**Telepresence robot for the customer's own tablet**

**Who and why**
- Resellers of video-meeting equipment supply it to offices, schools and care homes. A distant person drives it through the tablet's video call, looks round and talks at eye level with someone seated.
- 3,000 a year. Works cost at most €250 without the tablet, with tooling spread over three years.

**Use**
- Middle of the screen 0.9 to 1.1 m above the floor.
- The remote user can tilt the screen at least 25° up and down, and can look to any side.
- At least 0.6 m/s on hard floors and short carpet, indoors and dry.
- Four hours at a mean draw of 12 W.
- Stops by itself at a stair edge, forward and backward.

**Size and strength**
- Footprint at most 420 x 300 mm; at most 7 kg with the tablet.
- Packs without tools to 700 x 300 x 600 mm high, with the tablet taken out.
- Doesn't tip over at 10° in any direction, standing ready for use.
- The upright takes 10 N m of fore-and-aft bending at half its height, as when someone grabs or carries it by the top.

**Fits with**
- Tablets 115 to 185 mm wide, up to 11 mm thick and 0.7 kg, charged from a USB-A outlet, 5 V 2 A.
- Mains adapter, 19 V 2 A, plug 5.5 x 2.1 mm.
- Our charging dock: two contacts 48 mm apart and 54 mm above the floor, with an infrared beacon.

**Maker**
- We assemble small electrical equipment. We and our suppliers cover plastics, rubber, castings, forgings, sheet metal, stamping, machining, profiles, springs, printing, painting, plating and circuit boards.

---

**A light screen on a high stick**

Three cases rule this robot. The first is tipping: 0.7 kg of tablet stands a metre up on a footprint of at most 420 x 300. The second is the 10 N m at half height. The head is about 0.45 m above that point, so this is a pull of 22 N there, and at the foot of the upright, 0.87 m below the head, it has grown to 19 N m. The third is a stair edge that the driver can't see.

A base that balances on two wheels would be the smallest, but it falls over when switched off. I take two driven wheels at the rear and a swivel caster under the nose. The base turns on the spot, so the screen needs no pan motor, which also helps the cost. The track is 239 and the caster's pivot is 194 ahead of the axle. The whole base is 372 x 270.

I estimate the centre of mass with a 0.7 kg tablet at 300 high and 67 ahead of the axle. The nearest tipping line, from a wheel to the caster, then passes about 60 to the side, with the caster swung to its worst, which gives 11.3°. That depends on the chassis. Its plate of 0.048 m² in 4 mm steel weighs 1.5 kg, just over the floor. In aluminium it would be 1 kg lighter, the centre of mass would rise to about 350, and the robot would tip at about 10°, with nothing in hand. So it is steel. Backward, the caster lifts at 9.81 x 67/300 = 2.2 m/s², so I speed up forward, and brake in reverse, at 1 m/s². Braking forward presses the caster down and may be harder.

**Wheels that don't hang on the gearmotor**

At 1 m/s² the robot of about 6.1 kg needs 6 N, plus some 2 N of rolling drag: 8 x 0.075/2 = 0.30 N m a wheel. A 12 V spur gearmotor rated at 0.45 N m and 93 rpm gives 0.73 m/s on 150 mm wheels.

Pushing the wheel straight onto the motor's shaft would be cheapest, but the wheel's middle would hang 26.5 mm beyond the motor's boss. Instead, two 6900 ball bearings side by side carry a separate steel axle, and the wheel's middle is 13 mm from theirs. The motor's shaft turns the axle through a loose D bore. A turned ring on the motor's boss centres the bearing housing, so the two axes agree without adjustment. A steel bush moulded into the hub takes the torque on its flats, and the end screw clamps it to the bearings.

**Folding the neck**

A telescopic upright could reach the packed height, but the tablet's supply lead would have to pay in and out by several hundred millimetres inside it, and sliding profiles rattle at the head. I fold the neck instead, by hand, at 502 mm. The lower tube rises from the nose and leans back 26°. The upper one stands nearly upright and folds back by 150°, so the head comes down behind the base. Both tubes are sawn from one aluminium extrusion, 52 x 38 with a 1.8 wall. At the socket's mouth, 18 N m on two walls of 94 mm² some 31 mm apart is about 6 MPa, and some 20 beside a rivet nut's hole, against a yield point of about 170.

The hinge lock is the hard part. A friction joint on a ring of 12.3 mm mean radius, at a friction of 0.3, needs 10/(0.3 x 0.0123) = 2,700 N. A hand puts about 1 N m on an M6 knob, which gives roughly 830 N. So the lock is positive: the knob pushes a die-cast zinc dog home, and its four prongs pass through notches of one ring into those of the other. Each prong carries 10/(4 x 0.01465) = 170 N. With a lever of 3 mm on a section 1.9 x 4.6, that is about 76 MPa of bending, or 152 if play leaves only one opposite pair bearing, where the zinc yields at 220. The notches line up only with the neck open or folded. Three and a half turns of the knob free the dog, and a spring lifts it out. Disc springs keep the halves together meanwhile and drag about 1 N m, which damps the swing.

**Nodding and holding the tablet**

The tablet's middle lies about 70 mm from the tilt axis: 0.7 x 9.81 x 0.07 = 0.48 N m, and the clamp adds about 0.1. A worm gearmotor rated at 1.5 N m covers that and holds its place without power. It drives two steel arms, whose journals run in acetal bushes between the halves of the head. The range is 30° each way, and the ends of the arms' slots are the hard stops.

The clamp has two side jaws, a lower jaw and an open top. Racks and one pinion keep the side jaws centred, and two long springs close them with 7 N on the narrowest tablet and 13 N on the widest. The springs are far too slender to stand alone, so each runs on a rod. The lower jaw carries the weight and has a slot for the charging plug.

**Seeing the stairs**

Full speed is allowed only while two dipped infrared rangers see floor 300 ahead of the caster. At 0.73 m/s the robot covers 58 mm while it reacts and 133 mm while it brakes at 2 m/s², 191 in all. Otherwise it creeps at 0.35 m/s and relies on downward eyes 69 ahead of the caster, against 35 needed. Backward it does 0.25 m/s and needs 34, and the rear eyes give 66. Two more rangers look ahead for obstacles and one looks behind.

**What 3,000 a year pays for**

The volume pays for moulds, so skins, clamp and wheels are moulded: ABS for shell, tray and head, PC-ABS for the clamp, and glass-filled nylon for the socket, knuckles and bearing housings, which carry load. Most bosses and walls get 0.5 to 1° of draft, and the main inside corners are rounded. A press tool for each steel piece would have only a few thousand strokes a year to earn its keep, so chassis, brackets and arms are laser-cut and bent. Motors, bearings, caster, battery, rangers and connectors are bought.

**Leads, assembly and service**

Apart from the tablet's own charging lead, nothing shows outside. One lead climbs through the socket, both tubes and the hollow hinge. It passes behind the hinge bolt, so folding slackens it, and a loose coil in each tube lets it be drawn out for plugging in. Keyed plugs in the socket's floor and the head's spigot let neck and head come off separately. The outlet's converter is set to 5.17 V to make up for losses on the way.

The chassis is built up with drives, caster and socket, lowered into the tray and screwed down. The main and tail boards and the battery follow, then the shell, held by four screws from below, and the wheels. The neck is built on the bench. To reach the battery one takes off the neck and the shell; a wheel comes off once its cap is prised off and its end screw undone.

**Against the brief**

Footprint: met, 372 x 270. Mass: met, about 6 kg with a tablet. Screen height: met, about 925 to 1,020 over all tilts, with tablets 190 to 260 tall. Tilt: met, 30° each way; looking to the side: met, by turning the base. Speed: met at the motors' rating, 0.73 m/s; on carpet and with a nearly empty battery it is to be tested. Running time: met at 12 W, since 55.5 Wh lasts 4.6 hours with a new pack. Packed size: met, about 600 x 270 x 525. Tablets: met, as the jaws open from 110 to 190 and the throat is 12. Adapter: the bought jack fits its plug; charger, outlet and 3.3 V rail take 18.9 + 10.3 + 1.3 = 30.5 of its 38 W, so the converters must be over 80% efficient, which is to be measured. Outlet: I estimate 4.8 V at 2 A, to be tested. Dock: met in the contacts' places; homing is missed so far: the tail board needs two infrared receivers behind the tail window to steer by, and the buyer has yet to give the beacon's wavelength, carrier and code, from which the receivers, the blinds between them and the steering have to be worked out. 10 N m: the dog and the tubes meet it by calculation; the nylon knuckles, the socket and its steel bracket are to be tested. Tipping at 10°: to be tested, as 11.3° rests on an estimated centre of mass. Stair edges: the distances suffice, but dark carpet and slanting approaches are to be tested. Cost: not costed; parts, labour and tooling spread over 9,000 robots have to be priced against the €250 before release; the hand-folded neck, the missing pan axis, the bought caster and the steel without press tools serve it.

Some weak spots stay open. The hinge stands over the axle, so the centre of mass moves back as the neck folds. Without the tablet I estimate that it stays 5.6 mm ahead of the axle at worst; without the stop switch's 16 g on the head it would be 7. That margin is thin: about 3.1 N at the head folds the neck and 3.6 N rears the base, so the hinge's drag must be set with care, as it may rise by only 0.5 x 0.45 = 0.2 N m. A weighed robot has to confirm both margins, or the nose needs ballast. With a tablet left in, the robot rears unless the base is held down, so the tablet must come out first. Someone will forget that, so the tray has a hollow skid moulded under each rear corner, 6 clear of the floor and 83 behind the axle: a forgotten tablet puts the centre of mass about (0.7 x 500 - 5.4 x 5.6)/6.1 = 52 behind it. Leaning back 4° onto the skids takes it some 10 further, and they then bear 78 behind the wheels' line of contact. Those sums are for a neck guided by hand: whether the skids also hold when it is let fall, and whether they clear short carpet and door sills, is to be tested. The head has no slip clutch and must not be tilted by hand. Somebody will try, and 17 N at the tablet's upper edge, 150 from the axis, exceeds the motor's peak of 2.5 N m: a clutch must be added, or the gearbox shown to stand it. The power button sits only 160 above the floor, so the top of the head carries a red stop switch that latches, in a turret that lifts it clear of the tilt motor. It is pressed downward, as a sideways push of 6.1 x 9.81 x 60/985 = 3.6 N up there would tip the robot. It opens a loop on the eighth way of the neck's plugs, and the wheel drivers then brake without waiting for the controller; a broken lead does the same. The controller reads the loop too, so that releasing the switch doesn't set the robot going: it starts from rest, and only on a new command from the driver. In reverse such a stop may lift the caster, but at 0.25 m/s it can't throw the robot over: that is 0.25²/2 = 0.03 J/kg, and it would take 9.81 x 0.0074 = 0.07. The light sideways push that tips it is unresolved: the buyer must say what knock it has to stand, and track and ballast follow from that.

The model below doesn't have the beacon's receivers yet, and I won't release it without them.

design.py (build123d, millimetres) builds the pieces and their assembly, and ends with product, the parts list, where each made piece names the folder of its shop programs. Its other words: bodies: what moves as one, the first standing still; joins: how the copies of a body hold; joints: a tree, each at 0 in the pose drawn; after: joints that move first; holds_by: the pair that keeps a setting, or hand, or load; loose: taken away before the rest moves; stops: copies that meet at the end of a range; couples: gears, screws, belts and cables; followers: pushed along until they touch; rolls: how it runs on the floor; springs: their two ends; cables: drawn only; order: each copy with the way it comes from, and how far; show: about six seconds of the product at work; comes_out: pulls right out; along: threaded on before the wire is fixed; in_place: wound, tied or threaded where it sits; carries: the load of its use; yearly: how many are made in a year; spec: the ratings, loads, sizes and flows of such a product; drives: what moves each axis; tools: tool points with their payload. Part 1 of 4:

FILE: design.py
"""Telepresence robot: a two-wheel base, a folding neck and a tilting tablet clamp.

The origin is on the floor under the middle of the drive axle; the nose points to -y.
"""
import functools
import math

from build123d import *


# ---------------------------------------------------------------- axes
AXLE_Z = 75
FOLD_Y, FOLD_Z = -9, 502
LOWER_LEAN, UPPER_LEAN = 26, 2
FOLD_RANGE, FOLD_RELEASE = 150, 3.5 * 360  # the second is the turn of the knob that lets the lock dog out of its notches
TILT_AHEAD, TILT_UP = 55, 449  # tilt axis from the fold axis, across and along the upper tube
TILT_POSE, TILT_RANGE = 9, 30
CASTER_Y, CASTER_TRAIL, CASTER_POSE = -194, 12, -52

# ---------------------------------------------------------------- base skin
WALL, DRAFT = 2.5, 1
CORNER_R, RIB_R = 1.2, 0.6  # inside corners of the mouldings, and the roots of their ribs
SHUT_OFF = 3.5  # the lean of an opening's edge where the mould's halves shut on each other
# Control net of the left half, nose to tail. A column runs keel, waist, crease, two flank points, ridge.
BASE_NET = [
    [(0, -250), (0, -277, 73), (0, -256, 104), (0, -254, 105), (0, -251, 106), (0, -249, 107)],
    [(13, -248), (17, -273, 73), (23, -252, 104), (23, -251, 105), (24, -250, 106), (24, -249, 107)],
    [(33, -242), (44, -263, 75), (46, -241, 107), (40, -235, 113), (34, -228, 119), (30, -222, 124)],
    [(50, -224), (68, -243, 78), (65, -221, 112), (56, -204, 124), (45, -185, 136), (34, -165, 145)],
    [(63, -208), (83, -222, 66), (73, -208, 114), (62, -192, 127), (48, -173, 140), (34, -154, 149)],
    [(72, -192), (92, -205, 62), (80, -196, 115), (67, -181, 130), (51, -162, 144), (34, -143, 153)],
    [(99, -141), (122, -148, 66), (109, -146, 124), (88, -137, 141), (62, -120, 158), (34, -106, 167)],
    [(120, -80), (136, -80, 70), (132, -75, 122), (116, -60, 158), (70, -62, 166), (33, -69, 181)],
    [(118, 25), (131, 25, 83), (127, 32, 141), (112, 22, 160), (72, -3, 177), (33, -33, 194)],
    [(118, 29), (131, 29, 83), (127, 34, 140), (112, 27, 161), (72, 3, 179), (33, -30, 195)],
    [(117, 45), (131, 45, 85), (127, 42, 136), (111, 31, 164), (72, 3, 187), (33, -11, 202)],
    [(112, 83), (126, 86, 88), (120, 67, 122), (98, 54, 150), (64, 38, 175), (32, 29, 200)],
    [(80, 87), (88, 97, 88), (84, 84, 128), (69, 71, 153), (47, 52, 179), (30, 31, 199)],  # tail
    [(40, 87), (44, 97, 88), (40, 88, 130), (35, 78, 156), (31, 58, 182), (28, 33, 198)],
    [(0, 87), (0, 97, 88), (0, 88, 130), (0, 78, 156), (0, 58, 182), (0, 33, 198)],
]
BASE_CREASES = (1, 3, 5, 8, 9, 10, 11, 13)
KEEL_Z, WAIST_BAND = 15, 2.5
SEAM = [(-300, 73), (-272, 73), (-243, 78), (-205, 62), (-72, 72), (60, 88), (130, 88)]  # (y, z) between shell and tray
FLOOR_Z, FLOOR_RAKE = 23, 2  # underside at the axle, rising to the nose
FENDER_R, FENDER_X, WELL_X = 79.5, 135, 103
ARCH_R = FENDER_R - WALL
WELL_END = 76  # the rear edge of the wheel well, at the seam
# The blend from fender to flank, in sections about the axle from nose to tail: the flank's x at FENDER_R and at BLEND_R.
FENDER_BLEND = [(129, 127.5), (129, 127), (128, 126), (126, 124), (124.5, 121.5), (121.5, 114.5), (114.5, 103), (109, 95.5), (109, 96),
                (113.5, 100.5), (117.5, 102), (119.5, 102), (122, 104), (124.5, 107), (126, 109), (126, 109)]
BLEND_R, BLEND_START, BLEND_STEP = 88, -30, 15

# ---------------------------------------------------------------- head skin
# Control nets of the left half about the tilt axis, nose to tail; a column runs from the crease over the bevel to the flat.
HEAD_PLAN = [(0, -28), (24, -28), (33, -28), (33, -18), (35, 32), (29, 73), (28, 83), (18, 83), (0, 83)]
LID_NET = [
    [(0, -26, 12), (0, -23, 27), (0, -10, 31)],
    [(22, -26, 12), (20, -23, 27), (14, -10, 31)],
    [(32, -26, 13), (28, -22, 26), (18, -10, 31)],
    [(32, -16, 18), (26, -11, 26), (18, -5, 32)],
    [(33, 34, 27), (26, 34, 34), (19, 34, 39)],
    [(28, 71, 17), (22, 69, 22), (15, 66, 27)],
    [(27, 81, 15), (21, 76, 20), (14, 71, 25)],
    [(17, 81, 15), (14, 76, 20), (10, 71, 25)],
    [(0, 81, 15), (0, 76, 20), (0, 71, 25)],
]
CHIN_NET = [
    [(0, -25, -14), (0, -20, -28), (0, -4, -36)],
    [(22, -25, -14), (20, -20, -28), (16, -4, -36)],
    [(32, -25, -15), (29, -19, -29), (23, -4, -36)],
    [(32, -15, -27), (28, -7, -34), (24, 2, -39)],
    [(34, 32, -27), (30, 32, -34), (26, 32, -41)],
    [(28, 73, -15), (26, 72, -18), (23, 70, -21)],
    [(27, 83, -13), (25, 81, -15), (22, 79, -17)],
    [(18, 83, -13), (17, 81, -15), (15, 79, -17)],
    [(0, 83, -13), (0, 81, -15), (0, 79, -17)],
]
HEAD_CREASES, HEAD_RAKE = (1, 3, 5, 7), 5

# ---------------------------------------------------------------- shell and tray
SEAM_GAP, PLAY = 0.2, 0.15
STRIP_Y, STRIP_Z, STRIP_RAKE = -92, 172, 20.5  # middle of the top panel's recess
PANEL_W, PANEL_L, PANEL_T, PANEL_SINK = 56, 104, 2, 5
GUTTER_W, GUTTER_R = 3, 0.8  # round the panels' bed: it takes the recess's rounded corner and surplus glue
BUTTON_AT, BUTTON_D = -31, 16
SWITCH_PLATE_L, PANEL_R = 32, 2  # the plate that carries the button, ahead of the top panel in the same recess
TOP_PANEL_L, SWITCH_PLATE_AT = PANEL_L - SWITCH_PLATE_L - 2 * SEAM_GAP, (SWITCH_PLATE_L - PANEL_L) / 2
LAMP_Y, LAMP_Z, LAMP_RAKE = -236, 114.5, 28.5
LAMP_FRONT, LAMP_BOW, LAMP_REAR = (22, -16), 3, (26, 13)  # corners of the panel, and the bow of its front edge
LAMP_T, LAMP_PITCH, LAMP_D, LAMP_OPENING = 1.2, 9.5, 2.6, (-20, 20, -9, 9.5)
LAMP_POSTS, LAMP_POST_H = [(-9.5, -5), (9.5, -5)], 5.5
COLLAR_OPENING = [(0, -222), (9, -221.1), (19, -217.6), (30.5, -209.8), (30.5, -150)]
PILLARS = [(76, -148, 110), (55, 62, 130)]  # x, y and the height at which shell and tray meet
GUIDE_Y = (-185, -125)  # ribs that line up the seam
NOSE_WINDOW, TAIL_WINDOW = (56, 57), (30, 68)  # half width, sill height
WINDOW_LAP, WINDOW_T = 3, 3.8
TAIL_Y, TAIL_Z = 97, 85.5  # top of the tail's flat face
TAIL_LEAN = math.degrees(math.atan2(TAIL_Y - BASE_NET[-1][0][1], TAIL_Z - KEEL_Z))
JACK_DROP, CONTACT_X, CONTACT_D, CONTACT_T, CONTACT_STUD_L = 32, 24, 14, 2, 11
CASTER_WELL = 60
SKIDS, SKID_Z, SKID_D = [(70, 78)], 6, 14  # under the rear corners, for a neck that is folded with the tablet left in
BOSS_D, PILOT_D = 7.5, 2.8  # for 3.5 tapping screws
SMALL_BOSS_D, SMALL_PILOT_D = 6, 2.3  # for 2.9 tapping screws
TINY_BOSS_D, TINY_PILOT_D = 4.6, 1.75  # for 2.2 tapping screws

# ---------------------------------------------------------------- chassis
DECK_Z, DECK_T = 42, 4
DECK_TOP = DECK_Z + DECK_T
DECK_OUTLINE = [(46, -224), (73, -203), (91, -155), (91, -135), (80, -122), (80, 76)]
DECK_SCREWS = [(41, -170), (70, -116), (71, 44)]
CHEEK_X, CHEEK_W, CHEEK_TOP, CHEEK_BORE = 91, 50, 102, 12.2
PILLAR_HOLE, STANDOFF_D = 16, 4.2
ANTENNA_WINDOW = (-70, -50, -76, -56)
BRACKET_T = 3
MOTOR_X, MOTOR_OFFSET, MOTOR_PCD, MOTOR_SHAFT, MOTOR_BOSS = CHEEK_X - DECK_T, 7, 31, 6, 12  # JGB37-520
MOTOR_HOLES = [(MOTOR_PCD / 2 * math.cos(math.radians(a)), MOTOR_PCD / 2 * math.sin(math.radians(a))) for a in (0, 60, 120, 180)]
NECK_BRACKET_X, NECK_BRACKET_L, NECK_FOOT_X, NECK_FOOT_Y = 50.5, 46, 70, (-202, -162)
NECK_KNEE = (-228, 70)
NECK_FEET = [(62.5, -193), (62.5, -171)]
BATTERY_Y, BATTERY_W, CELL_D, BATTERY_PAD = -140, 70, 19, (64, 44, 6)
BATTERY_SEAT, BATTERY_PLAY = 4, 0.8  # the pad under the strap's squeeze, and the room beside the pack
STRAP_T, STRAP_W, STRAP_X, STRAP_SCREW = 2, 20, 55, 48
STRAP_INSIDE, STRAP_H = BATTERY_W + 2 * BATTERY_PLAY, 2 * CELL_D + BATTERY_SEAT
STRAP_TAB_Y, STRAP_TAB_H = 1.5 * CELL_D + BATTERY_PLAY, 14
CASTER_STEM, CASTER_STEM_L, CASTER_D = 8, 15, 30

# ---------------------------------------------------------------- wheels
TYRE_X, TYRE_W, TYRE_R, TYRE_SHOULDER = 106, 27, AXLE_Z, 4
RING_R, CAP_R = 59, 41
RIM_R, RIM_W, WEB_Z, DISH_R = 70, 23.5, 17, 42
RING_BORE, RING_FLOOR, RING_SCREW_R, RING_T = 30, 22, 34.5, 2
BEARING_BORE, BEARING_D, BEARING_W = 10, 22, 6  # 6900
PILOT_RING_D, PILOT_L, PILOT_LAND, PILOT_RELIEF = BEARING_D - 0.02, 9.5, 2.5, 18  # the ring that centres the bearing housing on the motor's boss
BEARING_X = CHEEK_X + PILOT_L  # a pair side by side carries the wheel, so that the motor's shaft only turns it
HUB_BUSH_X, HUB_BUSH_D, HUB_BUSH_L, HUB_BUSH_NOSE, HUB_BUSH_GROOVE = BEARING_X + 2 * BEARING_W, 15, 15.5, 3, (8, 10)
AXLE_X, AXLE_END, AXLE_COLLAR, AXLE_FLATS = 93.5, HUB_BUSH_X + HUB_BUSH_L - 0.5, 13, 8
AXLE_MOUTH, AXLE_MOUTH_L, AXLE_BORE_L, AXLE_DRILL, AXLE_DRILL_L = 6.5, 6, 15, 5, 21  # the D bore floats on the motor's shaft; its pilot runs on into the screw's hole, for the chips
AXLE_TAP, AXLE_TAP_L, WHEEL_WASHER = 5, 10, 1.2
AXLE_ACROSS = AXLE_FLATS - 0.1  # over the axle's flats, which slide into those of the hub bush
FLATS_X = HUB_BUSH_X - 0.5
HOUSING_SCREWS, HOUSING_T, HOUSING_LIP, AXLE_SLOT = [(17, -7), (-17, -7)], 3, 2, 17  # screws: (y, z) from the axle
HOUSING_L = PILOT_L + 2 * BEARING_W + HOUSING_LIP
CAP_TABS, CAP_TAB_T, CAP_NOTCH = (8, 18), 1, (6, 0.6)  # from and to across the cap; width and height of the notch for a blade

# ---------------------------------------------------------------- neck
TUBE_W, TUBE_D, TUBE_SIDE, TUBE_R, TUBE_WALL = 52, 38, 23, 4, 1.8
KNUCKLE_L, SPIGOT_L, SPIGOT_WALL, TUBE_SCREW = 52, 35, 1.8, 15
UPPER_L, LOWER_L = 343, 370
SOCKET_TOP, SOCKET_H, SOCKET_WALL, SOCKET_BACK, SOCKET_SCREW = 377, 85, 3, 26, 10
SOCKET_FLANGE, SOCKET_BOLTS = (44, 4), [(36.5, -13), (36.5, 13)]
SOCKET_SEAT, SOCKET_PLAY = SOCKET_H - (KNUCKLE_L + LOWER_L - SOCKET_TOP), 0.6
SOCKET_FLOOR, SOCKET_R, SOCKET_RIBS = SOCKET_SEAT - 2, 1.5, (-14, 0, 14)  # the tube stands on lands, clear of the floor's rounded corners
CABLE_HOLE, HARNESS_D, TUBE_HOLE = 16, 5, 4.5
PLUG_W, PLUG_H, PLUG_L, PLUG_NOSE, PLUG_PANEL = 14, 7, 17, 7, 2.4  # Micro-Fit 3.0, 8 ways: body, its part before the panel, and the panel
CATCH_W, CATCH_H, KEYWAY_W = 1.6, 1.4, 4  # the catch on its nose, and the keyway that lets it through the panel
LEAD_PLUG_L, SLACK_TURNS, SLACK_PITCH, SLACK_R = 7.5, 2.5, 72, (14, 12)  # a loose coil in each tube pays out 90 for plugging in
TIE_LUG, TIE_EYE, TIE_EYE_D, TIE_W, TIE_T = (15, 23.6, 3.3, 6.7), (19.3, 5, KNUCKLE_L + SPIGOT_L + 5), 3, 2.5, 1  # the lead is tied to a lug on each knuckle
TIE_LEAD_X = 13  # the middle of the lead beside that lug
RIVET_NUT_D, RIVET_NUT_L, RIVET_NUT_HEAD, RIVET_NUT_GRIP = 6, 9, 0.4, 3.5
NUT_AF, NUT_T, NUT_SEAT = 7, 3.2, TUBE_WALL + PLAY + SPIGOT_WALL + 0.5  # ISO 4032 M4, and its depth under the tube's face
NUT_SLOT, NUT_WEDGE = 6.75, 1.2  # the slot closes to less than the smallest nut, 6.78, which stays wedged in it
BARREL_R, BARREL_X, BARREL_END, BLOCK_Z = 18.5, TUBE_W / 2, 4, 19
RECESS_D, LOWER_RECESS, UPPER_RECESS = 33, 2.4, 4  # in the barrel's ends, for the bolt's head and the lock dog
OPEN_ANGLE = 180 - LOWER_LEAN + UPPER_LEAN  # between the tubes, in front
FOLD_BEVEL = (360 - OPEN_ANGLE - FOLD_RANGE) / 2
SHOULDER_Y, SHOULDER_X, SHOULDER_Z, STOP_W = -20.3, 22, 30, 17
LOCK_R, LOCK_BORE, LOCK_T, LOCK_KEY_D, LOCK_KEY_L = 16, 11.05, 5.5, 3, 3.3
# The dog's four prongs lie in notches of the upper ring, and meet notches of the lower ring only with the neck open or folded.
# 10 N m puts 170 N on each: 20 MPa of shear and 75 of bending, where the zinc yields at 220.
NOTCH_STEP = 180 - FOLD_RANGE
NOTCH_MID = (360 - OPEN_ANGLE + NOTCH_STEP) / 2  # from a knuckle's tube toward its back; all of these come again half a turn on
NOTCHES = (NOTCH_MID - NOTCH_STEP, NOTCH_MID, NOTCH_MID + NOTCH_STEP)
PRONGS, LOCK_KEYS = NOTCHES[:2], (NOTCHES[0] - 27, NOTCHES[2] + 27)
PRONG, PRONG_SLOT, NOTCH = (13.5, 15.8, 5), (13, 16.3, 6), (13.3, 18, 5.1)  # inner and outer radius and width, at the wide end
PRONG_REACH, DOG_R, DOG_BORE, DOG_WALL, DOG_T = 3, 16.1, 18.6, 1.6, 2.2
# The disc springs only keep the halves together and damp the swing: 265 N on the fibre ring, at a friction of 0.3, drags 1 N m.
FIBRE, FIBRE_T = (22.2, 26.9), 1.5  # DIN 7603 A 22 x 27
PRONG_L = BARREL_X - UPPER_RECESS + FIBRE_T / 2 + PRONG_REACH
DISC_D, DISC_BORE, DISC_T, DISC_RISE, DISC_COUNT = 12.5, 6.2, 0.5, 0.12, 5  # DIN 2093 B 12.5, free rise 0.35, stacked face to face
DISC_STACK = DISC_COUNT * (DISC_T + DISC_RISE)
SLEEVE_D, SLEEVE_WALL, SLEEVE_L, SLEEVE_MOUTH = 22, 1, 10, 0.5  # the journal from ring to ring, which keeps bending off the bolt
BOLT_SLEEVE_D, BOLT_SLEEVE_WALL = 8, 0.8  # covers the thread where the lead passes; it floats, and the barrels carry the clamp
BOLT_SLEEVE_L = 2 * (BARREL_X - BARREL_END) - LOWER_RECESS - UPPER_RECESS - 0.6
PIVOT_D, PIVOT_L, PIVOT_AF, PIVOT_HEAD, PIVOT_SQUARE, PIVOT_SEAT = 6, 70, 10, 16.5, 6.4, 0.5
HEAD_WASHER_D, HEAD_WASHER_T, PIVOT_WASHER_D, PIVOT_WASHER_T, BOLT_NUT_T = 22, 2, 18, 1.6, 3.2  # DIN 440 V, ISO 7093 and ISO 4035, all M6
DOG_H = PIVOT_WASHER_T + DISC_STACK + 2 * BOLT_NUT_T + 0.5  # inside its crown
LOCK_SPRING = dict(wire=1.3, outer=16, active_coils=3, free_length=20, fitted_length=DOG_H - PIVOT_WASHER_T)  # 30 N locked, 20 N released
HINGE_CAP_H, HINGE_TAB, HINGE_BARB, HINGE_BARB_PLAY = 6, (11.5, 12.7, 6), 0.55, 0.2  # the cap's two tabs: inner face, outer face and width
KNOB_R, KNOB_H, KNOB_CONE, KNOB_BOSS_D, WING_W, WING_H, WING_T = 17.5, 20.5, 5, 17, 22, 7, 3
KNOB_SKIRT = UPPER_RECESS + 0.4
KNOB_TOP = KNOB_SKIRT + KNOB_H
INSERT_Z, INSERT_L, INSERT_TAP = DOG_H + DOG_T, 13, 12  # the bolt goes 8.1 in, and leaves 3.9 free: 2.4 if it is 1.5 over length

# ---------------------------------------------------------------- head
HEAD_WALL, CHIN_R = 2.2, 0.8  # the wall, and the radius at the roots of the chin's posts and braces
COLLAR_Z = KNUCKLE_L + UPPER_L - TILT_UP
HEAD_PLUG_Z = COLLAR_Z - SPIGOT_L  # the spigot's floor, which holds the head's plug
HEAD_SCREWS = [(25.5, -15, 1), (20.5, 34.5, 5)]  # x, y and the height at which the halves meet
GEARBOX_X, GEARBOX_Y, GEARBOX_Z, TILT_SHAFT, TILT_SHAFT_X = 11, (-15, 31), 16, 6, 25  # JGY-370
GEARBOX_HOLES = [(-9, -9), (-9, 9), (24, -9), (24, 9)]
SHAFT_FLAT = 2.5
THIN_T = 2
TILT_FOOT_Z, TILT_FOOT_X, TILT_FOOT_Y, TILT_FEET = -22, 27, (8.5, 28.5), [(21.5, 13), (21.5, 23.5)]
TILT_PLATE_Y, TILT_PLATE_Z = -15, 15
ARM_X, ARM_REACH, ARM_EYE, ARM_W, ARM_FLANGE, ARM_SCREWS = 17, 39, 9, 22, 51, (29, 45)
JOURNAL_D, JOURNAL_L, JOURNAL_SPIGOT = 10, 7, 9
SLOT_END, SLOT_PLAY = {1: -17.5, -1: -16}, 1.2  # the slots' ends are the hard stops, 3 to 4 degrees past the range
BUSH_X, BUSH_D, BUSH_L, BUSH_FLANGE, BUSH_FLANGE_T = ARM_X + THIN_T + 0.4, 12.6, 6.5, 16, 1.5
CRADLE_X = BUSH_X + BUSH_FLANGE_T + 0.1
USB_W, USB_H, USB_L = 15, 7.5, 16
STOP_SWITCH_Y, STOP_SWITCH_Z, TURRET_D = 42, 35, 30  # a turret on the lid lifts the stop switch clear of the tilt motor

# ---------------------------------------------------------------- clamp; z runs from its back toward the screen
TABLET_W, TABLET_H, TABLET_T, TABLET_R, SCREEN = 169.5, 240, 7.5, 9, (149, 199)
TABLET_FOOT, TABLET_RANGE, THROAT = -90, (110, 190), 12  # widths and greatest thickness of 7 to 10 inch tablets
BODY_X, BODY_Y, TAIL_X, BODY_FLOOR, BODY_H, BODY_WALL, COVER_T = 52, 31, 18, 2.4, 11, 2.2, 2.5
BODY_R, BODY_RELIEF = 1, 0.7  # the inside corners of body and lower jaw, and the chamfer on the lugs that run along them
TAB_SCREWS = [(-7.5, -77), (7.5, -77)]
PAD_R, PAD_SQUEEZE, SIDE_PAD, FOOT_PAD, BACK_PAD = 1.5, 0.3, (11, 40, 3), (10, 11, 2), (90, 40, 2)
TABLET_BACK = BODY_H + COVER_T + BACK_PAD[2]
TABLET_FACE, LIP_Z, PAD_Z = TABLET_BACK + TABLET_T, TABLET_BACK + THROAT, TABLET_BACK + THROAT / 2 - 0.5
JAW_X = TABLET_W / 2 + SIDE_PAD[2] - PAD_SQUEEZE
JAW_H, JAW_WALL, JAW_LIP, LIP_T = 48, 3.5, 7, 2.5
JAW_TRAVEL = [(w - TABLET_W) / 2 for w in TABLET_RANGE]
MODULE, PINION_TEETH, BACKLASH, PINION_PIN, PINION_T = 1, 18, 0.2, 7, 4.2
PITCH_R = MODULE * PINION_TEETH / 2
GATE_ROOM_D, GATE_ROOM = 15, 0.6  # a recess in the cover, in which the stub of the pinion's gate runs free
RACK_Z, RACK_TOP, RACK_PART, RACK_RAIL, LUG_L = (4.4, 10.8), 22, 12, 16, 4
RACK_POCKETS, RACK_WALL = 5, 2.2
RACK_END = -(BODY_X - BODY_WALL) - JAW_TRAVEL[0]
SPRING_X, SPRING_Y, CORNER_SCREW = 41, (RACK_TOP + BODY_Y - BODY_WALL) / 2, 46.3
SPRING_Z, ROD_D, ROD_L = (BODY_FLOOR + BODY_H) / 2, 4, 95  # a rod, borne at both ends, guides each spring
JAW_SPRING = dict(wire=0.6, outer=6, active_coils=54, free_length=134, fitted_length=SPRING_X - RACK_END - LUG_L)  # 7 to 13 N
FOOT_RIM = TABLET_FOOT - FOOT_PAD[2] + PAD_SQUEEZE
FOOT_X, FOOT_TIP, FOOT_DROP, FOOT_LIP, FOOT_TAB, FOOT_PAD_X, PLUG_SLOT = 21, 15, 8, 8, 24, 14.5, (15, 9)

# ---------------------------------------------------------------- boards
BOARD_T = 1.6
MAIN_Y, MAIN_STANDOFF, MAIN_SIZE, MAIN_HOLES = -70, 14, (140, 70), (65, 30)
MAIN_PLUGS = {"battery": (-20, -28), "button": (-42, -28), "nose": (-2, -29), "nose floor": (13, -29), "lamp": (28, -29), "neck": (46, -28),
              "left floor": (63, -8), "right floor": (-63, -14),
              "contacts": (-48, 29), "right motor": (-25, 29), "tail": (0, 29), "left motor": (25, 29), "jack": (48, 29)}
NOSE_Y, NOSE_Z, NOSE_HOLES, HOLDER_T, HOLDER_RIM = -247, 57, (24, 5), 2, 1.6
NOSE_OUTLINE = [(10, -15), (22, -12), (43, -0.5), (43, 11)]
RANGER = (18.9, 5.2, 8)  # Sharp GP2Y0E02A: width, depth, height
# x and y of the face, splay and dip. The inner pair looks for obstacles. The outer pair also sees the floor 300 ahead of the caster and outside the tyres.
# The window leans 25 degrees, so its own reflection goes up and past the receivers.
NOSE_RANGERS = [(10.8, -11.8, 8, 0), (32, -3.8, 25, 14)]
TAIL_BOARD_Y, TAIL_STANDOFF, TAIL_SIZE, TAIL_HOLES, TAIL_RANGER_Y = 74, 25, (60, 32), (24, -7), 16.2
TAIL_PLUGS = {"main": (0, -12), "ranger": (0, 2.5), "left floor": (13, -2.5), "right floor": (-13, -2.5)}
FLOOR_SIZE, FLOOR_HOLE, FLOOR_EYES, FLOOR_PLUG = (33, 18), 13, (7, -5), (0, 5)  # eyes: pitch and y
EYE_HALF, EYE_WALL, NOSE_EYE_REACH = 2.3, 1.5, 8  # each eye has a shaft of its own, up to the board; those of the nose run out through its edge
FLOOR_BOARDS = [(0, -246, 43, 0), (102.5, -100.5, 37, 80), (-102.5, -100.5, 37, -80)]  # x, y, height of the face, heading
REAR_EYE, REAR_SLANT, EYE_GAP = (94, 66, 37), 45, 0.1  # the two rear boards look outward under the tyres, at the floor just outside the treads
LAMP_BOARD, LAMP_PLUG = (-18, 18, -10, 5), (0, -6)
OUTLET_BOARD, OUTLET_PLUG = (-9.5, 9.5, -5, 20), (0, 12)  # y runs down from the middle of the USB outlet
OUTLET_TABS, OUTLET_SLOT = [(6.57, 1.3, 90), (-6.57, 1.3, 90), (0, -2.88, 0)], (2.3, 1.3)  # the shell tabs of an upright USB-A socket, Molex 105057

# ---------------------------------------------------------------- frames
SIDES = (Rot(0, 0, 0), Rot(0, 0, 180))  # left, right
AXLE = Pos(0, 0, AXLE_Z) * Rot(0, 90, 0)
FLOOR = Pos(0, 0, FLOOR_Z) * Rot(-FLOOR_RAKE, 0, 0)
STRIP = Pos(0, STRIP_Y, STRIP_Z) * Rot(STRIP_RAKE, 0, 0)
LAMP = Pos(0, LAMP_Y, LAMP_Z) * Rot(LAMP_RAKE, 0, 0)
TAIL = Pos(0, TAIL_Y, TAIL_Z) * Rot(-90 - TAIL_LEAN, 0, 0)  # z out of the tail, y down along it
LOWER = Pos(0, FOLD_Y, FOLD_Z) * Rot(-LOWER_LEAN, 0, 0)
UPPER = Pos(0, FOLD_Y, FOLD_Z) * Rot(-UPPER_LEAN, 0, 0)
SOCKET = LOWER * Pos(0, 0, -SOCKET_TOP - SOCKET_H)
TILT = UPPER * Pos(0, -TILT_AHEAD, TILT_UP)
HEAD_SEAM = Rot(-HEAD_RAKE, 0, 0)
NOD = TILT * Rot(UPPER_LEAN - TILT_POSE, 0, 0)
CLAMP = NOD * Rot(90, 0, 0) * Pos(0, 0, ARM_REACH)
CASTER = Pos(0, CASTER_Y) * Rot(0, 0, CASTER_POSE)
FLIP = Rot(0, 180, 0)
ALONG_X = Plane.YZ.location

# ================================================================ shared features
def flip(p):
    return Vector(-p.X, p.Y, p.Z)


def inset(rings, wall):
    """A control net moved inward by wall, mitred at its creases."""
    rows = [[flip(ring[1]), *ring, flip(ring[-2])] for ring in rings]
    rows = [[flip(p) for p in rows[0]], *rows, [flip(p) for p in rows[-1]]]

    def moved(i, j):
        quads = [(rows[a][b + 1] - rows[a + 1][b]).cross(rows[a + 1][b + 1] - rows[a][b]) for a in (i, i + 1) for b in (j, j + 1)]
        normals = [n.normalized() for n in quads if n.length > 1e-6]
        mean = sum(normals, Vector()) / len(normals)
        return rings[i][j] - mean * (wall / mean.dot(mean))

    out = [[moved(i, j) for j in range(len(ring))] for i, ring in enumerate(rings)]
    for ring in (out[0], out[-1]):
        ring[0], ring[-1] = Vector(0, ring[1].Y, ring[1].Z), Vector(0, ring[-2].Y, ring[-2].Z)
    return out


def eased(rings, folds, k):
    """A control net and its folds, with a narrow band that rounds the fold at ring k."""
    before, after = ([p + (q - p).normalized() * CORNER_R for p, q in zip(rings[k], rings[k + step])] for step in (-1, 1))
    return [*rings[:k], before, rings[k], after, *rings[k + 1:]], [*(f for f in folds if f <= k), *(f + 2 for f in folds if f >= k)]


def skin(columns, creases, folds, wall=0, rounded=None):
    """A symmetric solid of Bezier patches. Columns run from bottom to top; creases and folds number the columns and rings where patches meet."""
    rings = [[Vector(p) for p in ring] for ring in zip(*columns)]
    for ring in (rings[0], rings[-1]):
        ring[0], ring[-1] = Vector(0, ring[1].Y, ring[1].Z), Vector(0, ring[-2].Y, ring[-2].Z)
    rings = inset(rings, wall) if wall else rings
    rings, folds = eased(rings, folds, rounded) if wall and rounded else (rings, folds)
    spans, nets = list(zip(creases, creases[1:])), []
    for low, high in zip(folds, folds[1:]):
        band = rings[low:high + 1]
        nets += [[ring[a:b + 1] for ring in band] for a, b in spans]
        nets += [[[flip(p) for p in ring[a:b + 1]] for ring in band] for a, b in spans]
        nets += [[[ring[edge], ring[middle], flip(ring[edge])] for ring in band] for edge, middle in ((1, 0), (-2, -1))]
    nets += [[ring[a:b + 1], [flip(p) for p in ring[a:b + 1]]] for ring in (rings[0], rings[-1]) for a, b in spans]
    return Solid(Shell([Face.make_bezier_surface(net) for net in nets])).fix()


def taper(section, start, end, angle=DRAFT, at=Plane.XY):
    """A drafted prism: the section at height start, narrowing toward end."""
    face, height = section.face(), abs(end - start)
    prism = Solid.extrude_taper(face, (0, 0, height), angle) if angle else Solid.extrude(face, (0, 0, height))
    return at * Pos(0, 0, start) * (prism if end > start else prism.mirror(Plane.XY))


def post(d, start, end, angle=DRAFT, at=Plane.XY):
    """A round boss, pin or hole: diameter d at height start, narrowing toward end."""
    height = abs(end - start)
    plane = Plane(origin=(0, 0, start), z_dir=(0, 0, end - start))
    tip = d / 2 - height * math.tan(math.radians(angle))
    return at * (Solid.make_cone(d / 2, tip, height, plane) if angle else Solid.make_cylinder(d / 2, height, plane))


def block(x0, x1, y0, y1, z0, z1):
    return Solid.make_box(x1 - x0, y1 - y0, z1 - z0, Plane((x0, y0, z0)))


def outline(points, radius=0):
    """A flat face through the points, with rounded corners."""
    points = [Vector(*p) for p in points]
    clockwise = sum(a.cross(b).Z for a, b in zip(points, points[1:] + points[:1])) < 0
    face = Face(Wire.make_polygon(points[::-1] if clockwise else points))
    return face.fillet_2d(radius, face.vertices()) if radius else face


def oblong(x0, x1, y0, y1, radius=0):
    return outline([(x0, y0), (x1, y0), (x1, y1), (x0, y1)], radius)


def mirrored(half):
    """The points of a left half, followed by those of the right."""
    return [*half, *((-x, y) for x, y in reversed(half) if x)]


def lathe(points, at=Plane.XY):
    """A solid of revolution about z through (radius, z) points."""
    return at * Solid.revolve(outline([(r, 0, z) for r, z in points]), 360, Axis.Z)


def across(points, x0, x1, radius=0):
    """A prism along x through (y, z) points."""
    return taper(outline(points, radius), x0, x1, 0, Plane.YZ)


def both_sides(points):
    return [(side * x, *rest) for x, *rest in points for side in (1, -1)]


def two_way(face, parting, low, high, angle=DRAFT, at=Plane.XY):
    """A prism drafted both ways from its parting."""
    return taper(face, parting, high, angle, at) + taper(face, parting, low, angle, at)


def hexagon(flats):
    return outline([(flats / math.sqrt(3) * math.cos(k * math.pi / 3), flats / math.sqrt(3) * math.sin(k * math.pi / 3)) for k in range(6)])


def elbow(u, v, radius, thickness, du, dv):
    """The section of a right-angle bend about (u, v), in the quadrant (du, dv)."""
    ring = Face(Wire.make_circle(radius + thickness)) - Face(Wire.make_circle(radius))
    return Pos(u, v) * (ring & oblong(*sorted((0, 20 * du)), *sorted((0, 20 * dv)))).face()


def cut(*tools):
    add(list(tools), mode=Mode.SUBTRACT)


def edges_on(shape, place, z=0):
    """The edges that lie in a frame's plane, at height z."""
    plane = Plane(place).offset(z)
    return ShapeList(edge for edge in shape.edges() if all(abs(plane.to_local_coords(edge @ t).Z) < 0.01 for t in (0, 0.3, 1)))


def roots(shape, *features, least=0):
    """The inside corners, longer than least, where these bosses, ribs or walls meet the rest of the shape."""
    def inside(edge):
        middle, faces = edge @ 0.4, [face for face, rim in rims if edge in rim]
        a, b = faces[0].normal_at(middle), faces[-1].normal_at(middle)
        return a.get_angle(b) > 50 and shape.is_inside(middle + (a - b) * 0.05)

    rims = [(face, set(face.edges())) for face in shape.faces()]
    skins = [(feature.bounding_box(), feature.shell()) for feature in features]
    near = lambda p, box: all(low - 0.1 < v < high + 0.1 for low, v, high in zip(box.min, p, box.max))
    return [edge for edge in shape.edges() if edge.length > least and any(near(edge @ 0.4, box) and skin.distance_to(edge @ 0.4) < 0.01 for box, skin in skins) and inside(edge)]


def point(place, *xyz):
    return [round(v, 3) for v in (place * Pos(*xyz)).position]


def heading(place, *xyz):
    return [round(v, 6) for v in (place * Pos(*xyz)).position - place.position]


# ================================================================ skins
@functools.cache
def shell_skin(wall=0):
    columns = [[(x, y, 40), (x, y, z + WAIST_BAND), *upper] for _, (x, y, z), *upper in BASE_NET]
    return skin(columns, BASE_CREASES, (0, 1, 2, 5), wall)


@functools.cache
def tray_skin(wall=0):
    columns = [[(*keel, KEEL_Z), (x, y, z - WAIST_BAND), (x, y, 110)] for keel, (x, y, z), *_ in BASE_NET]
    return skin(columns, BASE_CREASES, (0, 1, 2), wall)


def under_floor(lift=0):
    return FLOOR * block(-200, 200, -400, 200, -80, lift)


def under_seam(lift=0):
    face = outline([*((y, z + lift) for y, z in SEAM), (SEAM[-1][0], -50), (SEAM[0][0], -50)])
    kinks = [v for v in face.vertices() if -260 < v.X < -100]
    return taper(face.fillet_2d(25, kinks), -200, 200, 0, Plane.YZ)


@functools.cache
def head_skin(side, wall=0):
    """The lid (side 1) or the chin (side -1) about the tilt axis, running on past the seam; inside, its crease is rounded."""
    columns = [[(x, y, -10 * side), (x, y, side), *rest][::side] for (x, y), rest in zip(HEAD_PLAN, LID_NET if side > 0 else CHIN_NET)]
    return skin(columns, HEAD_CREASES, (0, 1, 2, 4) if side > 0 else (0, 2, 3, 4), wall, rounded=2)


def tube_section(grow=0):
    """The neck's section: flat sides, crowned front and back."""
    half, side, crown = TUBE_W / 2 + grow, TUBE_SIDE / 2 + 0.7 * grow, TUBE_D / 2 + grow
    face = Face(Wire([
        Edge.make_three_point_arc((-half, -side), (0, -crown), (half, -side)), Edge.make_line((half, -side), (half, side)),
        Edge.make_three_point_arc((half, side), (0, crown), (-half, side)), Edge.make_line((-half, side), (-half, -side))]))
    return face.fillet_2d(max(TUBE_R + grow, 1.5), face.vertices())


# ================================================================ base
def recess(frame, width, length, depth, grow=0):
    """A pocket with upright walls, whose floor lies depth under a sloping frame."""
    slope = math.radians(frame.orientation.X)
    y = frame.position.Y + depth * math.sin(slope) / 2
    reach = length / 2 * math.cos(slope) + depth * math.sin(slope) / 2 + grow
    half, reach = width / 2 + grow + 0.5, reach + 0.6
    walls = taper(oblong(-half, half, y - reach, y + reach, 2.5 + grow), frame.position.Z + 35, frame.position.Z - 35, 0.5)
    return walls & frame * block(-60, 60, -90, 90, -depth - grow, 12)


def wheel_well(grow=0):
    """The tray's notch for the left wheel; it widens downward."""
    inner, front = WELL_X - 1.4 - grow, -ARCH_R - 1.3 - grow
    well = taper(oblong(inner, 170, front, 100), 10, 125)
    well = well.fillet(CORNER_R + grow, [well.edges().sort_by_distance((inner, front, AXLE_Z))[0]])
    return well & Pos(0, WELL_END, SEAM[-1][1]) * Rot(SHUT_OFF, 0, 0) * block(0, 200, -200, 0, -100, 100)


def window_notch(half, sill, nose, grow=0):
    inner, outer = (-225, -290) if nose else (75, 110)
    corners = [(-half - grow, sill - grow), (half + grow, sill - grow), (half + grow + 3, sill + 40), (-half - grow - 3, sill + 40)]
    return taper(outline(corners), -inner, -outer, DRAFT, Plane.XZ)


def level_board_places():
    return [Pos(x, y, z) * Rot(0, 0, turn) * FLIP for x, y, z, turn in FLOOR_BOARDS]


def rear_eye_places():
    """At the middle eye of each rear board: a level frame, z down and y inward, and one that slants with the board."""
    plans = [Pos(x, y, z) * Rot(0, 0, math.copysign(90, x)) * FLIP for x, y, z in both_sides([REAR_EYE])]
    return [(plan, plan * Rot(REAR_SLANT, 0, 0)) for plan in plans]


def floor_board_places():
    return [*level_board_places(), *(slant * Pos(0, -FLOOR_EYES[1]) for _, slant in rear_eye_places())]


def eye_shafts():
    """For each level floor board: its frame, and how far its shafts reach outward from the eyes."""
    return [(place, EYE_HALF if k else NOSE_EYE_REACH) for k, place in enumerate(level_board_places())]


def rear_eye_seats():
    """A roofed block for the shafts of each rear board, between two pedestals for its screws"""
    half, roof = FLOOR_EYES[0] + EYE_HALF + EYE_WALL + 0.3, EYE_HALF + EYE_WALL + 0.2
    seats = []
    for plan, slant in rear_eye_places():
        seats.append(taper(oblong(-half, half, -7, 3.8), 20, -8, 1, plan) & slant * block(-20, 20, -roof, 40, EYE_GAP, 40))
        seats += [taper(oblong(x - 2.5, x + 2.5, -3, 6.2), 20, -8, 0.5, plan) & slant * block(-20, 20, -20, 40, 0, 40) for x in (FLOOR_HOLE, -FLOOR_HOLE)]
    return seats


def rear_eye_shafts():
    """Open below, and out through the foot of the wheel well's wall; their ceilings follow the line of sight"""
    pitch, half = FLOOR_EYES[0], EYE_HALF + 0.2
    return [taper(oblong(x - half, x + half, -14, 2.1), 20, -8, 1, plan) & slant * block(-20, 20, -EYE_HALF, 40, EYE_GAP, 40) for plan, slant in rear_eye_places() for x in (-pitch, 0, pitch)]


def lamp_outline(side=0, end=0, foreshorten=1):
    """The lamp panel fills the facet on the nose; side and end widen it for its recess."""
    (front, low), (rear, high) = LAMP_FRONT, LAMP_REAR
    corners = [(front + side, low * foreshorten - end), (rear + side, high * foreshorten + end)]
    a, b, c, d = mirrored(corners)
    face = Face(Wire([Edge.make_three_point_arc(d, (0, (low - LAMP_BOW) * foreshorten - end), a), Edge.make_line(a, b), Edge.make_line(b, c), Edge.make_line(c, d)]))
    return face.fillet_2d(1.5, face.vertices())


def lamp_recess():
    rake = math.radians(LAMP_RAKE)
    walls = taper(lamp_outline(0.35, 0.65, math.cos(rake)), LAMP_Z + 12, LAMP_Z - 14, 0.5, Pos(0, LAMP_Y + LAMP_T * math.sin(rake) / 2))
    return walls & LAMP * block(-40, 40, -40, 40, -LAMP_T, 5)


def pillar_wells(grow=0):
    return [post(10.6 + 2 * grow, 10, z - WALL + grow, 0.7, Pos(x, y)) for x, y, z in both_sides(PILLARS)]


def fender_blend():
    sections = []
    for k, (corner, flank) in enumerate(FENDER_BLEND):
        rim, end, root = (FENDER_X - 1, 0, FENDER_R - 0.2), (flank, 0, BLEND_R), (flank - 4, 0, ARCH_R - 2)
        wire = Wire([Edge.make_bezier(rim, (corner, 0, FENDER_R), end), Edge.make_line(end, root), Edge.make_line(root, (rim[0], 0, root[2])), Edge.make_line((rim[0], 0, root[2]), rim)])
        sections.append(Pos(0, 0, AXLE_Z) * Rot(90 - BLEND_START - k * BLEND_STEP, 0, 0) * wire)
    return Solid.make_loft(sections) & block(0, 200, -100, 100, 55, 200)


@functools.cache
def make_shell():
    with BuildPart() as shell:
        add(shell_skin())
        fender = post(2 * FENDER_R, WELL_X - 3, FENDER_X + 1, 0, AXLE) & taper(oblong(-FENDER_X - 0.1, FENDER_X + 0.1, -150, 150), 60, 170, 0.6)
        add([side * fender for side in SIDES])
        add([fender_blend(), fender_blend().mirror(Plane.YZ)])
        cut(under_seam(SEAM_GAP))
        bosses = [post(BOSS_D + 0.8, z + 45, z, 0.7, Pos(x, y)) for x, y, z in both_sides(PILLARS)]
        trough, pocket = recess(STRIP, PANEL_W, PANEL_L, PANEL_SINK + GUTTER_R / 2, WALL), recess(STRIP, PANEL_W, PANEL_L, PANEL_SINK + GUTTER_R)
        cut(shell_skin(WALL).cut(trough, *bosses))
        cut(*(side * post(2 * ARCH_R, WELL_X, 150, 0, AXLE) for side in SIDES))
        fillet(roots(shell.part, trough, *bosses), CORNER_R)
        fillet(roots(shell.part, shell_skin(WALL), least=100), WALL)
        cut(pocket, lamp_recess())
        fillet(roots(shell.part, pocket), GUTTER_R)
        x, y = PANEL_W / 2 - GUTTER_W / 2, PANEL_L / 2 - GUTTER_W / 2
        add(taper(oblong(-x, x, -y, y), -PANEL_SINK - GUTTER_R, -PANEL_SINK, 60, STRIP))
        cut(taper(outline(mirrored(COLLAR_OPENING), 4), 100, 170, 0))
        cut(taper(oblong(*LAMP_OPENING, 2), 100, 130, 0, Pos(0, LAMP_Y)))
        cut(post(BUTTON_D + 12, -25, 10, 0, Pos(*point(STRIP, 0, BUTTON_AT, -PANEL_SINK - 3))))
        pilots = [post(PILOT_D, z, z + 30, 0.3, Pos(x, y)) for x, y, z in both_sides(PILLARS)]
        cut(*(pilot & shell_skin(WALL - 0.4) for pilot in pilots))
    return shell.part


def axle_slots():
    """Notches behind the wheels, through which bearing housing and axle come out"""
    return [side * across(mirrored([(AXLE_SLOT, AXLE_Z - 15.5), (AXLE_SLOT + 2, 110)]), WELL_X - 5, WELL_X + 5, 5) for side in SIDES]


def drilled(moulding, holes):
    """A moulding with its cross holes, given as (frame, diameter, depth)."""
    with BuildPart() as piece:
        add(moulding)
        cut(*(post(d, -depth, 1, 0, place) for place, d, depth in holes))
    return piece.part


def tray_room():
    """The tray's hollow, round the wheel wells"""
    room = (tray_skin(WALL) - under_floor(WALL)).solid()
    tail_corners = [room.edges().sort_by_distance((x, y, AXLE_Z))[0] for x, y in both_sides([BASE_NET[11][1][:2]])]
    room = room.fillet(1.5, edges_on(room, FLOOR, WALL) + tail_corners)
    wells = wheel_well(WALL), wheel_well(WALL).mirror(Plane.YZ)
    room = room.cut(*wells).solid()
    return room.fillet(CORNER_R, [room.edges().sort_by_distance((x, 0, FLOOR_Z))[0] for x in (WELL_X, -WELL_X)])

@functools.cache
def tray_moulding():
    with BuildPart() as tray:
        add(tray_skin() & under_seam())
        cut(under_floor())
        cut(tray_room())
        cut(wheel_well(), wheel_well().mirror(Plane.YZ))
        inside = tray_skin(WALL / 2) - under_floor(WALL / 2)
        bosses = [post(BOSS_D + 1, 15, DECK_Z, 1, Pos(x, y)) for x, y in both_sides(DECK_SCREWS)]
        bosses += [post(15, 10, z, 0.7, Pos(x, y)) for x, y, z in both_sides(PILLARS)]
        bosses += [post(CASTER_WELL + 2 * WALL, 20, DECK_Z - 3, 1, Pos(0, CASTER_Y))]
        add([boss - under_floor(WALL / 2) for boss in bosses])
        fillet(roots(tray.part, *bosses), CORNER_R)
        ribs = [taper(oblong(-85, 85, y - 0.9, y + 0.9), 15, FLOOR_Z + 13, 0.5) for y in (-130, -60, 0)]
        ribs += [taper(oblong(x - 0.9, x + 0.9, -150, 78), 15, FLOOR_Z + 13, 0.5) for x in (-25, 25)]
        add([rib - under_floor(WALL / 2) for rib in ribs])
        fillet(roots(tray.part, *ribs), RIB_R)
        posts = [post(SMALL_BOSS_D + 0.7, 20, NOSE_Z, 0.5, Pos(x, NOSE_Y + y)) for x, y in both_sides([NOSE_HOLES])]
        sensor_posts = [place * Pos(x, 0) for place in level_board_places() for x in (FLOOR_HOLE, -FLOOR_HOLE)]
        posts += [post(TINY_BOSS_D + 0.4, 20, 0, 0.5, place) for place in sensor_posts]
        pitch, eye = FLOOR_EYES
        half = pitch + EYE_HALF + EYE_WALL + 0.3
        posts += [taper(oblong(-half, half, eye - reach - EYE_WALL - 0.3, eye + EYE_HALF + EYE_WALL + 0.3, 2), 20, 0.1, 1, place) for place, reach in eye_shafts()]
        posts += rear_eye_seats()
        add([(p & inside) if p.bounding_box().min.Y < -230 else p - under_floor(WALL / 2) for p in posts])
        for y in GUIDE_Y:
            blade = taper(oblong(60, 140, y - 1.3, y + 1.3), 20, 80, 0.6) - tray_skin(9)
            guide, tab = blade & inside & under_seam(), blade & shell_skin(WALL + 0.3) & inside & under_seam(5)
            add([guide, guide.mirror(Plane.YZ)])
            fillet(roots(tray.part, guide, guide.mirror(Plane.YZ)), RIB_R)
            add([tab, tab.mirror(Plane.YZ)])
        cut(*pillar_wells(), post(CASTER_WELL, 20, DECK_Z, 1, Pos(0, CASTER_Y)))
        fillet(roots(tray.part, *pillar_wells()), RIB_R)
        cut(*(post(3.9, z - 5, z + 1, 0, Pos(x, y)) for x, y, z in both_sides(PILLARS)))
        cut(*(post(PILOT_D, DECK_Z, 10, 0.3, Pos(x, y)) - under_floor(WALL - 0.4) for x, y in both_sides(DECK_SCREWS)))
        cut(*(post(SMALL_PILOT_D, NOSE_Z, NOSE_Z - 21, 0.3, Pos(x, NOSE_Y + y)) for x, y in both_sides([NOSE_HOLES])))
        cut(*(post(TINY_PILOT_D, 0, 8, 0.3, place) for place in sensor_posts))
        cut(*(taper(oblong(x - EYE_HALF - 0.2, x + EYE_HALF + 0.2, eye - reach - 0.2, eye + EYE_HALF + 0.2), 15, -0.5, 1, place) for place, reach in eye_shafts() for x in (-pitch, 0, pitch)))
        cut(*rear_eye_shafts(), *axle_slots())
        r, top = SKID_D / 2, FLOOR_Z - 1.5
        add([lathe([(0, top), (r + 1.5, top), (r, top - 2.5), (r - 0.2, SKID_Z + 1.5), (r - 1.7, SKID_Z), (0, SKID_Z)], Pos(*spot)) for spot in both_sides(SKIDS)])
        cut(*(post(SKID_D - 2 * WALL, FLOOR_Z + 1, SKID_Z + WALL, DRAFT, Pos(*spot)) for spot in both_sides(SKIDS)))
        cut(window_notch(*NOSE_WINDOW, True) - tray_skin(WALL + 1), window_notch(*TAIL_WINDOW, False) - tray_skin(WALL + 1))
    return tray.part


def tail_holes():  # for the charge jack and the dock contacts
    return [(TAIL * Pos(x, JACK_DROP), d, 5) for x, d in ((0, 8.2), (CONTACT_X, 4.2), (-CONTACT_X, 4.2))]


def tray_holes():
    pilots = [(place * Pos(x, 0) * FLIP, TINY_PILOT_D, 6.5) for place in floor_board_places()[len(FLOOR_BOARDS):] for x in (FLOOR_HOLE, -FLOOR_HOLE)]
    return tail_holes() + pilots


def make_tray():
    return drilled(tray_moulding(), tray_holes())


def window(half, sill, nose):
    """An infrared window that fills its notch and laps over the tray's wall from inside."""
    with BuildPart() as pane:
        add(tray_skin() & window_notch(half, sill, nose, WINDOW_LAP) & under_seam())
        cut(tray_skin(WINDOW_T), Pos(0, TAIL_Y - WINDOW_T - 1, SEAM[-1][1]) * Rot(-DRAFT, 0, 0) * block(-50, 50, 0, 10, 0, 5))
        cut(window_notch(half, sill, nose, 2 * WINDOW_LAP).cut(window_notch(half, sill, nose, -PLAY), tray_skin(WALL + 0.08)))
    return pane.part


@functools.cache
def make_nose_window():
    return window(*NOSE_WINDOW, True)


@functools.cache
def make_tail_window():
    return window(*TAIL_WINDOW, False)


def make_top_panel():
    with BuildPart() as panel:
        with BuildSketch():
            RectangleRounded(PANEL_W, TOP_PANEL_L, PANEL_R)
        extrude(amount=PANEL_T)
    return panel.part


def make_switch_plate():
    with BuildPart() as plate:
        with BuildSketch():
            RectangleRounded(PANEL_W, SWITCH_PLATE_L, PANEL_R)
            with Locations((0, BUTTON_AT - SWITCH_PLATE_AT)):
                Circle(BUTTON_D / 2 + 0.1, mode=Mode.SUBTRACT)
        extrude(amount=PANEL_T)
    return plate.part


def make_lamp_panel():
    with BuildPart() as panel:
        add(taper(lamp_outline(), -LAMP_T, 0, 3))
        add([post(TINY_BOSS_D, -LAMP_T, -LAMP_T - LAMP_POST_H, 1, Pos(x, y)) for x, y in LAMP_POSTS])
        cut(*(post(TINY_PILOT_D, -LAMP_T - LAMP_POST_H, -LAMP_T, 0.3, Pos(x, y)) for x, y in LAMP_POSTS))
        with GridLocations(LAMP_PITCH, 1, 4, 1):
            Hole(LAMP_D / 2)
    return panel.part


def nose_ranger_places():
    """Over the holder's underside: the middle of each ranger's lower front edge, y pointing back."""
    return [Pos(side * x, y, HOLDER_T) * Rot(0, 0, side * splay) * Rot(dip, 0, 0) for x, y, splay, dip in NOSE_RANGERS for side in (1, -1)]


def make_ranger_holder():
    """A plate with a rimmed seat that aims each ranger."""
    width, depth, height = RANGER
    rim = HOLDER_T + HOLDER_RIM
    plans = [Pos(side * x, y) * Rot(0, 0, side * splay) for x, y, splay, _ in NOSE_RANGERS for side in (1, -1)]
    with BuildPart() as holder:
        add(taper(outline(mirrored(NOSE_OUTLINE), 2), 0, HOLDER_T))
        add([taper(oblong(-width / 2 - 1.3, width / 2 + 1.3, -1.4, depth + 1.3, 1), 0, rim, DRAFT, plan) for plan in plans])
        for plan, seat in zip(plans, nose_ranger_places()):
            cut(taper(oblong(-width / 2 - 0.2, width / 2 + 0.2, -0.45, depth + 0.2), rim + 1, 0, DRAFT, plan) & seat * block(-width, width, -depth, 2 * depth, 0, height))
        with Locations(*both_sides([NOSE_HOLES])):
            Hole(1.6)
    return holder.part


def make_charge_contact():
    r, top, tip = CONTACT_D / 2, CONTACT_T, -CONTACT_STUD_L
    with BuildPart() as contact:
        add(lathe([(0, top), (r - 1, top), (r, top - 1), (r, 0), (1.5, 0), (1.5, -1.5), (2, -1.5), (2, tip + 0.5), (1.5, tip), (0, tip)]))
    return contact.part


# ================================================================ chassis
def deck_taps():
    """Tapped holes of the chassis plate as (x, y, thread)."""
    return [(x, y, 4) for x, y in both_sides([*NECK_FEET, (STRAP_SCREW, BATTERY_Y)])]


def deck_holes():
    """Clearance holes of the chassis plate as (x, y, diameter)."""
    return [(0, CASTER_Y, CASTER_STEM + 0.4), *((x, y, 4.5) for x, y in both_sides(DECK_SCREWS)), *((x, y, PILLAR_HOLE) for x, y, _ in both_sides(PILLARS))]


def standoffs():
    """Self-clinching standoffs as (x, y, length)."""
    main = [(MAIN_HOLES[0], MAIN_Y + side * MAIN_HOLES[1], MAIN_STANDOFF) for side in (1, -1)]
    return both_sides([*main, (TAIL_HOLES[0], TAIL_BOARD_Y + TAIL_HOLES[1], TAIL_STANDOFF)])


def cheek_outline(root):
    half, top = CHEEK_W / 2, CHEEK_TOP - DECK_Z
    return [(-half, root), (half, root), (half, top - 8), (half - 8, top), (8 - half, top), (-half, top - 8)]


def cheek_holes():
    """Clearance holes for the motor's boss and screws, as (y, z, diameter) from the axle."""
    return [(0, 0, CHEEK_BORE), *((y, MOTOR_OFFSET + z, 3.4) for y, z in MOTOR_HOLES)]


def make_chassis():
    bend = CHEEK_X - 2 * DECK_T
    with BuildPart() as chassis:
        add(taper(outline(mirrored(DECK_OUTLINE), 5), 0, DECK_T, 0))
        add(block(-bend, bend, -CHEEK_W / 2, CHEEK_W / 2, 0, DECK_T))
        for side in SIDES:
            add(side * taper(elbow(bend, 2 * DECK_T, DECK_T, DECK_T, 1, -1), -CHEEK_W / 2, CHEEK_W / 2, 0, Plane.XZ))
            add(side * across(cheek_outline(2 * DECK_T), CHEEK_X - DECK_T, CHEEK_X))
        holes = [*deck_taps(), *deck_holes(), *((x, y, STANDOFF_D) for x, y, _ in standoffs())]
        cut(*(post(d, 0, DECK_T, 0, Pos(x, y)) for x, y, d in holes), taper(oblong(*ANTENNA_WINDOW, 3), 0, DECK_T, 0))
        holes = [*cheek_holes(), *((y, z, 3) for y, z in HOUSING_SCREWS)]
        cut(*(post(d, -CHEEK_X, CHEEK_X, 0, Pos(0, y, AXLE_Z - DECK_Z + z) * ALONG_X) for y, z, d in holes))
    return chassis.part


def neck_wall_outline():
    """The neck bracket's side wall between its bends, as (y, z) over the chassis: top front, top rear, foot rear, foot front, knee."""
    top = [point(SOCKET, 0, y, -2 * BRACKET_T) for y in (-NECK_BRACKET_L / 2, NECK_BRACKET_L / 2)]
    return [*((y, z - DECK_TOP) for _, y, z in top), (NECK_FOOT_Y[1], 2 * BRACKET_T), (NECK_FOOT_Y[0], 2 * BRACKET_T), (NECK_KNEE[0], NECK_KNEE[1] - DECK_TOP)]


def make_neck_bracket():
    t, half, x = BRACKET_T, NECK_BRACKET_L / 2, NECK_BRACKET_X
    seat = Pos(0, 0, -DECK_TOP) * SOCKET
    with BuildPart() as bracket:
        add(seat * block(0, x - 2 * t, -half, half, -t, 0))
        add(seat * taper(elbow(x - 2 * t, -2 * t, t, t, 1, 1), -half, half, 0, Plane.XZ))
        add(across(neck_wall_outline(), x - t, x))
        add(taper(elbow(x + t, 2 * t, t, t, -1, -1), -NECK_FOOT_Y[1], -NECK_FOOT_Y[0], 0, Plane.XZ))
        add(block(x + t, NECK_FOOT_X, *NECK_FOOT_Y, 0, t))
        cut(*(post(4.5, 0, t, 0, Pos(*at)) for at in NECK_FEET), *(post(5.5, -t, 0, 0, seat * Pos(*at)) for at in SOCKET_BOLTS))
        cut(post(CABLE_HOLE, -t, 0, 0, seat))
        mirror(about=Plane.YZ)
    return bracket.part


def make_battery_strap():
    t, x, y = STRAP_T, STRAP_INSIDE / 2, STRAP_TAB_Y
    with BuildPart() as strap:
        with BuildSketch(Plane.XZ):
            add([oblong(0, x - t, STRAP_H, STRAP_H + t), elbow(x - t, STRAP_H - t, t, t, 1, 1), oblong(x, x + t, 2 * t, STRAP_H - t),
                 elbow(x + 2 * t, 2 * t, t, t, -1, -1), oblong(x + 2 * t, STRAP_X, 0, t)])
        extrude(amount=STRAP_W / 2, both=True)
        cut(post(4.5, 0, t, 0, Pos(STRAP_SCREW, 0)))
        mirror(about=Plane.YZ)
        with BuildSketch(Plane.YZ):
            add([oblong(0, y - t, STRAP_H, STRAP_H + t), elbow(y - t, STRAP_H - t, t, t, 1, 1), oblong(y, y + t, STRAP_H - STRAP_TAB_H, STRAP_H - t)])
            mirror(about=Plane.YZ)
        extrude(amount=STRAP_W / 2, both=True)
    return strap.part


def pad(width, length, thickness):
    with BuildPart() as sheet:
        with BuildSketch():
            RectangleRounded(width, length, PAD_R)
        extrude(amount=thickness)
    return sheet.part


def make_battery_pad():
    return pad(*BATTERY_PAD)


# ================================================================ wheels; z runs outward along the axle
def axle_bore():
    return flatted(MOTOR_SHAFT + 0.08, SHAFT_FLAT + 0.05)
